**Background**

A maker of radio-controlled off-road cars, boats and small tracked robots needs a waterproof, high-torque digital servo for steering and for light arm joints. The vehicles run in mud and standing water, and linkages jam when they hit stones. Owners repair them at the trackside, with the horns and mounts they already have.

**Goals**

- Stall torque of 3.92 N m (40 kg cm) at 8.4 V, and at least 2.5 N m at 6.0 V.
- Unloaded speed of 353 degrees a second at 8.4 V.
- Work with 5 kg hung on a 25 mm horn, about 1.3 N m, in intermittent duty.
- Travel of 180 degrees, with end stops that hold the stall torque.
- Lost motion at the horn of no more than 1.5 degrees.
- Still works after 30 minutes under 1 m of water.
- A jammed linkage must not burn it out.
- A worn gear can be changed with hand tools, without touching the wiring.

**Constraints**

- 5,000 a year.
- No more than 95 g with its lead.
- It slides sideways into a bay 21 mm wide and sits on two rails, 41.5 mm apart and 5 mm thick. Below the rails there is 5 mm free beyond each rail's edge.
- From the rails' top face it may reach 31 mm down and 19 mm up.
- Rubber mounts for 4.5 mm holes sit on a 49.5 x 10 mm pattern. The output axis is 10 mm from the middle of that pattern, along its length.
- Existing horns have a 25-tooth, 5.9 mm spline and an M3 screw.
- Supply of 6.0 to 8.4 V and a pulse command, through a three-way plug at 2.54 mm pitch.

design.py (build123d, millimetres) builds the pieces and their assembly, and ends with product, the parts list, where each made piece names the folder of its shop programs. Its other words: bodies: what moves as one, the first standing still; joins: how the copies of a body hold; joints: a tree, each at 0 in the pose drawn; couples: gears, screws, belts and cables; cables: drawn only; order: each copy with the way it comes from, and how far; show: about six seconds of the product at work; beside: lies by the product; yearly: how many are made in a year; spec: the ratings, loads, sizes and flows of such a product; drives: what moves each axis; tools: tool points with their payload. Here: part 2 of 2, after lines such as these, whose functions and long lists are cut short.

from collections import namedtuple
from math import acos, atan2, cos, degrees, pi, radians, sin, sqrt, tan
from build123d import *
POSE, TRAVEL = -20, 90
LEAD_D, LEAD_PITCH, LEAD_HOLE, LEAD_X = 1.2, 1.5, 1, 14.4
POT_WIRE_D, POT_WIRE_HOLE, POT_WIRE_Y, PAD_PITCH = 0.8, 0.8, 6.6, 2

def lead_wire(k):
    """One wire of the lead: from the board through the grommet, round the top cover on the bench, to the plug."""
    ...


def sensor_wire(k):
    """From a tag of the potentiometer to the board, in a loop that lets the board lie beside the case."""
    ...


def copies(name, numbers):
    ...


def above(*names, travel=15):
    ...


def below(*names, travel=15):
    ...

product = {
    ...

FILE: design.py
    # Supply: 6.0 to 8.4 V, 5 A at stall, from the receiver by the plug and the red and brown wires to J1. Pulling the plug stops it.
    # Logic: 5 V, 10 mA, from the regulator U2. Command: the orange wire, to the comparator of the controller U1, which takes pulses from 2 V up.
    # Motor: the H-bridge Q1 to Q4, limited through the shunt R1; the push-pull driver U3 switches its high sides. The motor's tags are soldered into the board at M1.
    # Duty is intermittent. U1 adds the winding's heat, summed from the shunt's current, to the reading of the thermistor R9 beside the motor's cap, and holds the winding to 110 C:
    # a stall gets full current for 2 s at most (1 s from 70 C), then 1.5 A, and 1 A after 8 s or while R9 reads over 70 C.
    # Potentiometer: 5 V, ground and wiper by three thin wires to RV1, read by U1. There is no brake.
    "cables": [
        *[{"d": LEAD_D, "finish": f"{colour} plastic", "through": lead_wire(k)} for k, colour in ((-1, "brown"), (0, "red"), (1, "orange"))],
        *[{"d": POT_WIRE_D, "finish": f"{colour} plastic", "through": sensor_wire(k)} for k, colour in ((-1, "green"), (0, "yellow"), (1, "red"))],
    ],
    "order": [
        {"put": ["Middle case-1"]},
        {"group": "first gear", "steps": [{"put": ["First wheel-1"]}, above("First pinion-1")]},
        {"put": ["@first gear"], "from": [0, 1, 0], "travel": 25},  # each gear is greased as it goes in
        above("Centre post-1", "End post-1"),
        {"group": "motor", "steps": [{"put": ["Motor-1", "Motor rotor-1"]}, above("Motor pinion-1")]},
        below("@motor", travel=30),
        above("Motor screw-1"),  # before the adhesive sets
        # On the bench the lead is drawn through the grommet, and its wires and the potentiometer's are soldered to the board.
        # The board lies beside the case while the potentiometer goes in, and then follows with the grommet.
        below("Potentiometer-1", "Potentiometer shaft-1", travel=35),
        below("Potentiometer screw-1", travel=25),
        below("Control board-1", "Grommet-1", "Plug-1"),
        below(*copies("Board screw", (1, 2))),  # only then are the motor's tags soldered, from the open side
        {"group": "bottom", "steps": [{"put": ["Bottom cover-1"]}, above("Insulating film-1"), above("Case ring-1"), below(*copies("Screw ring", range(1, 5)))]},
        below("@bottom"),
        below(*copies("Case screw", range(1, 5))),
        {"group": "output", "steps": [{"put": ["Output gear-1"]}, above("Stop pin-1"), below("Bearing inner ring-1", "Bearing outer ring-1")]},
        above("@output"),
        {"group": "second gear", "steps": [{"put": ["Second wheel-1"]}, above("Second pinion-1")]},
        above("@second gear"),
        {"group": "third gear", "steps": [{"put": ["Third wheel-1"]}, below("Third pinion-1")]},
        above("@third gear"),
        above("Bearing inner ring-2", "Bearing outer ring-2"),
        above("Shaft ring-1"),
        above("Case ring-2", travel=20),
        # These are only set down on the bench; for service the cover goes over the gears, then the rings and screws into its corners
        above("Top cover-1"),
        above(*copies("Case screw", range(5, 9))),
        above(*copies("Screw ring", range(5, 9))),
    ],
    "beside": ["Top cover-1", *copies("Case screw", range(5, 9)), *copies("Screw ring", range(5, 9))],
    "show": [
        {"move": {"output": -POSE}, "seconds": 0.8},
        {"move": {"output": TRAVEL - POSE}, "seconds": 1.5},
        {"move": {"output": -TRAVEL - POSE}, "seconds": 2.5},
        {"move": {"output": 0}, "seconds": 1.2},
    ],
    "spec": {"grams": 82, "volts": 8.4, "mates": [["Output gear-1", "M3"]], "loads": [{"joint": "output", "newton_metres": 3.92}]},
}
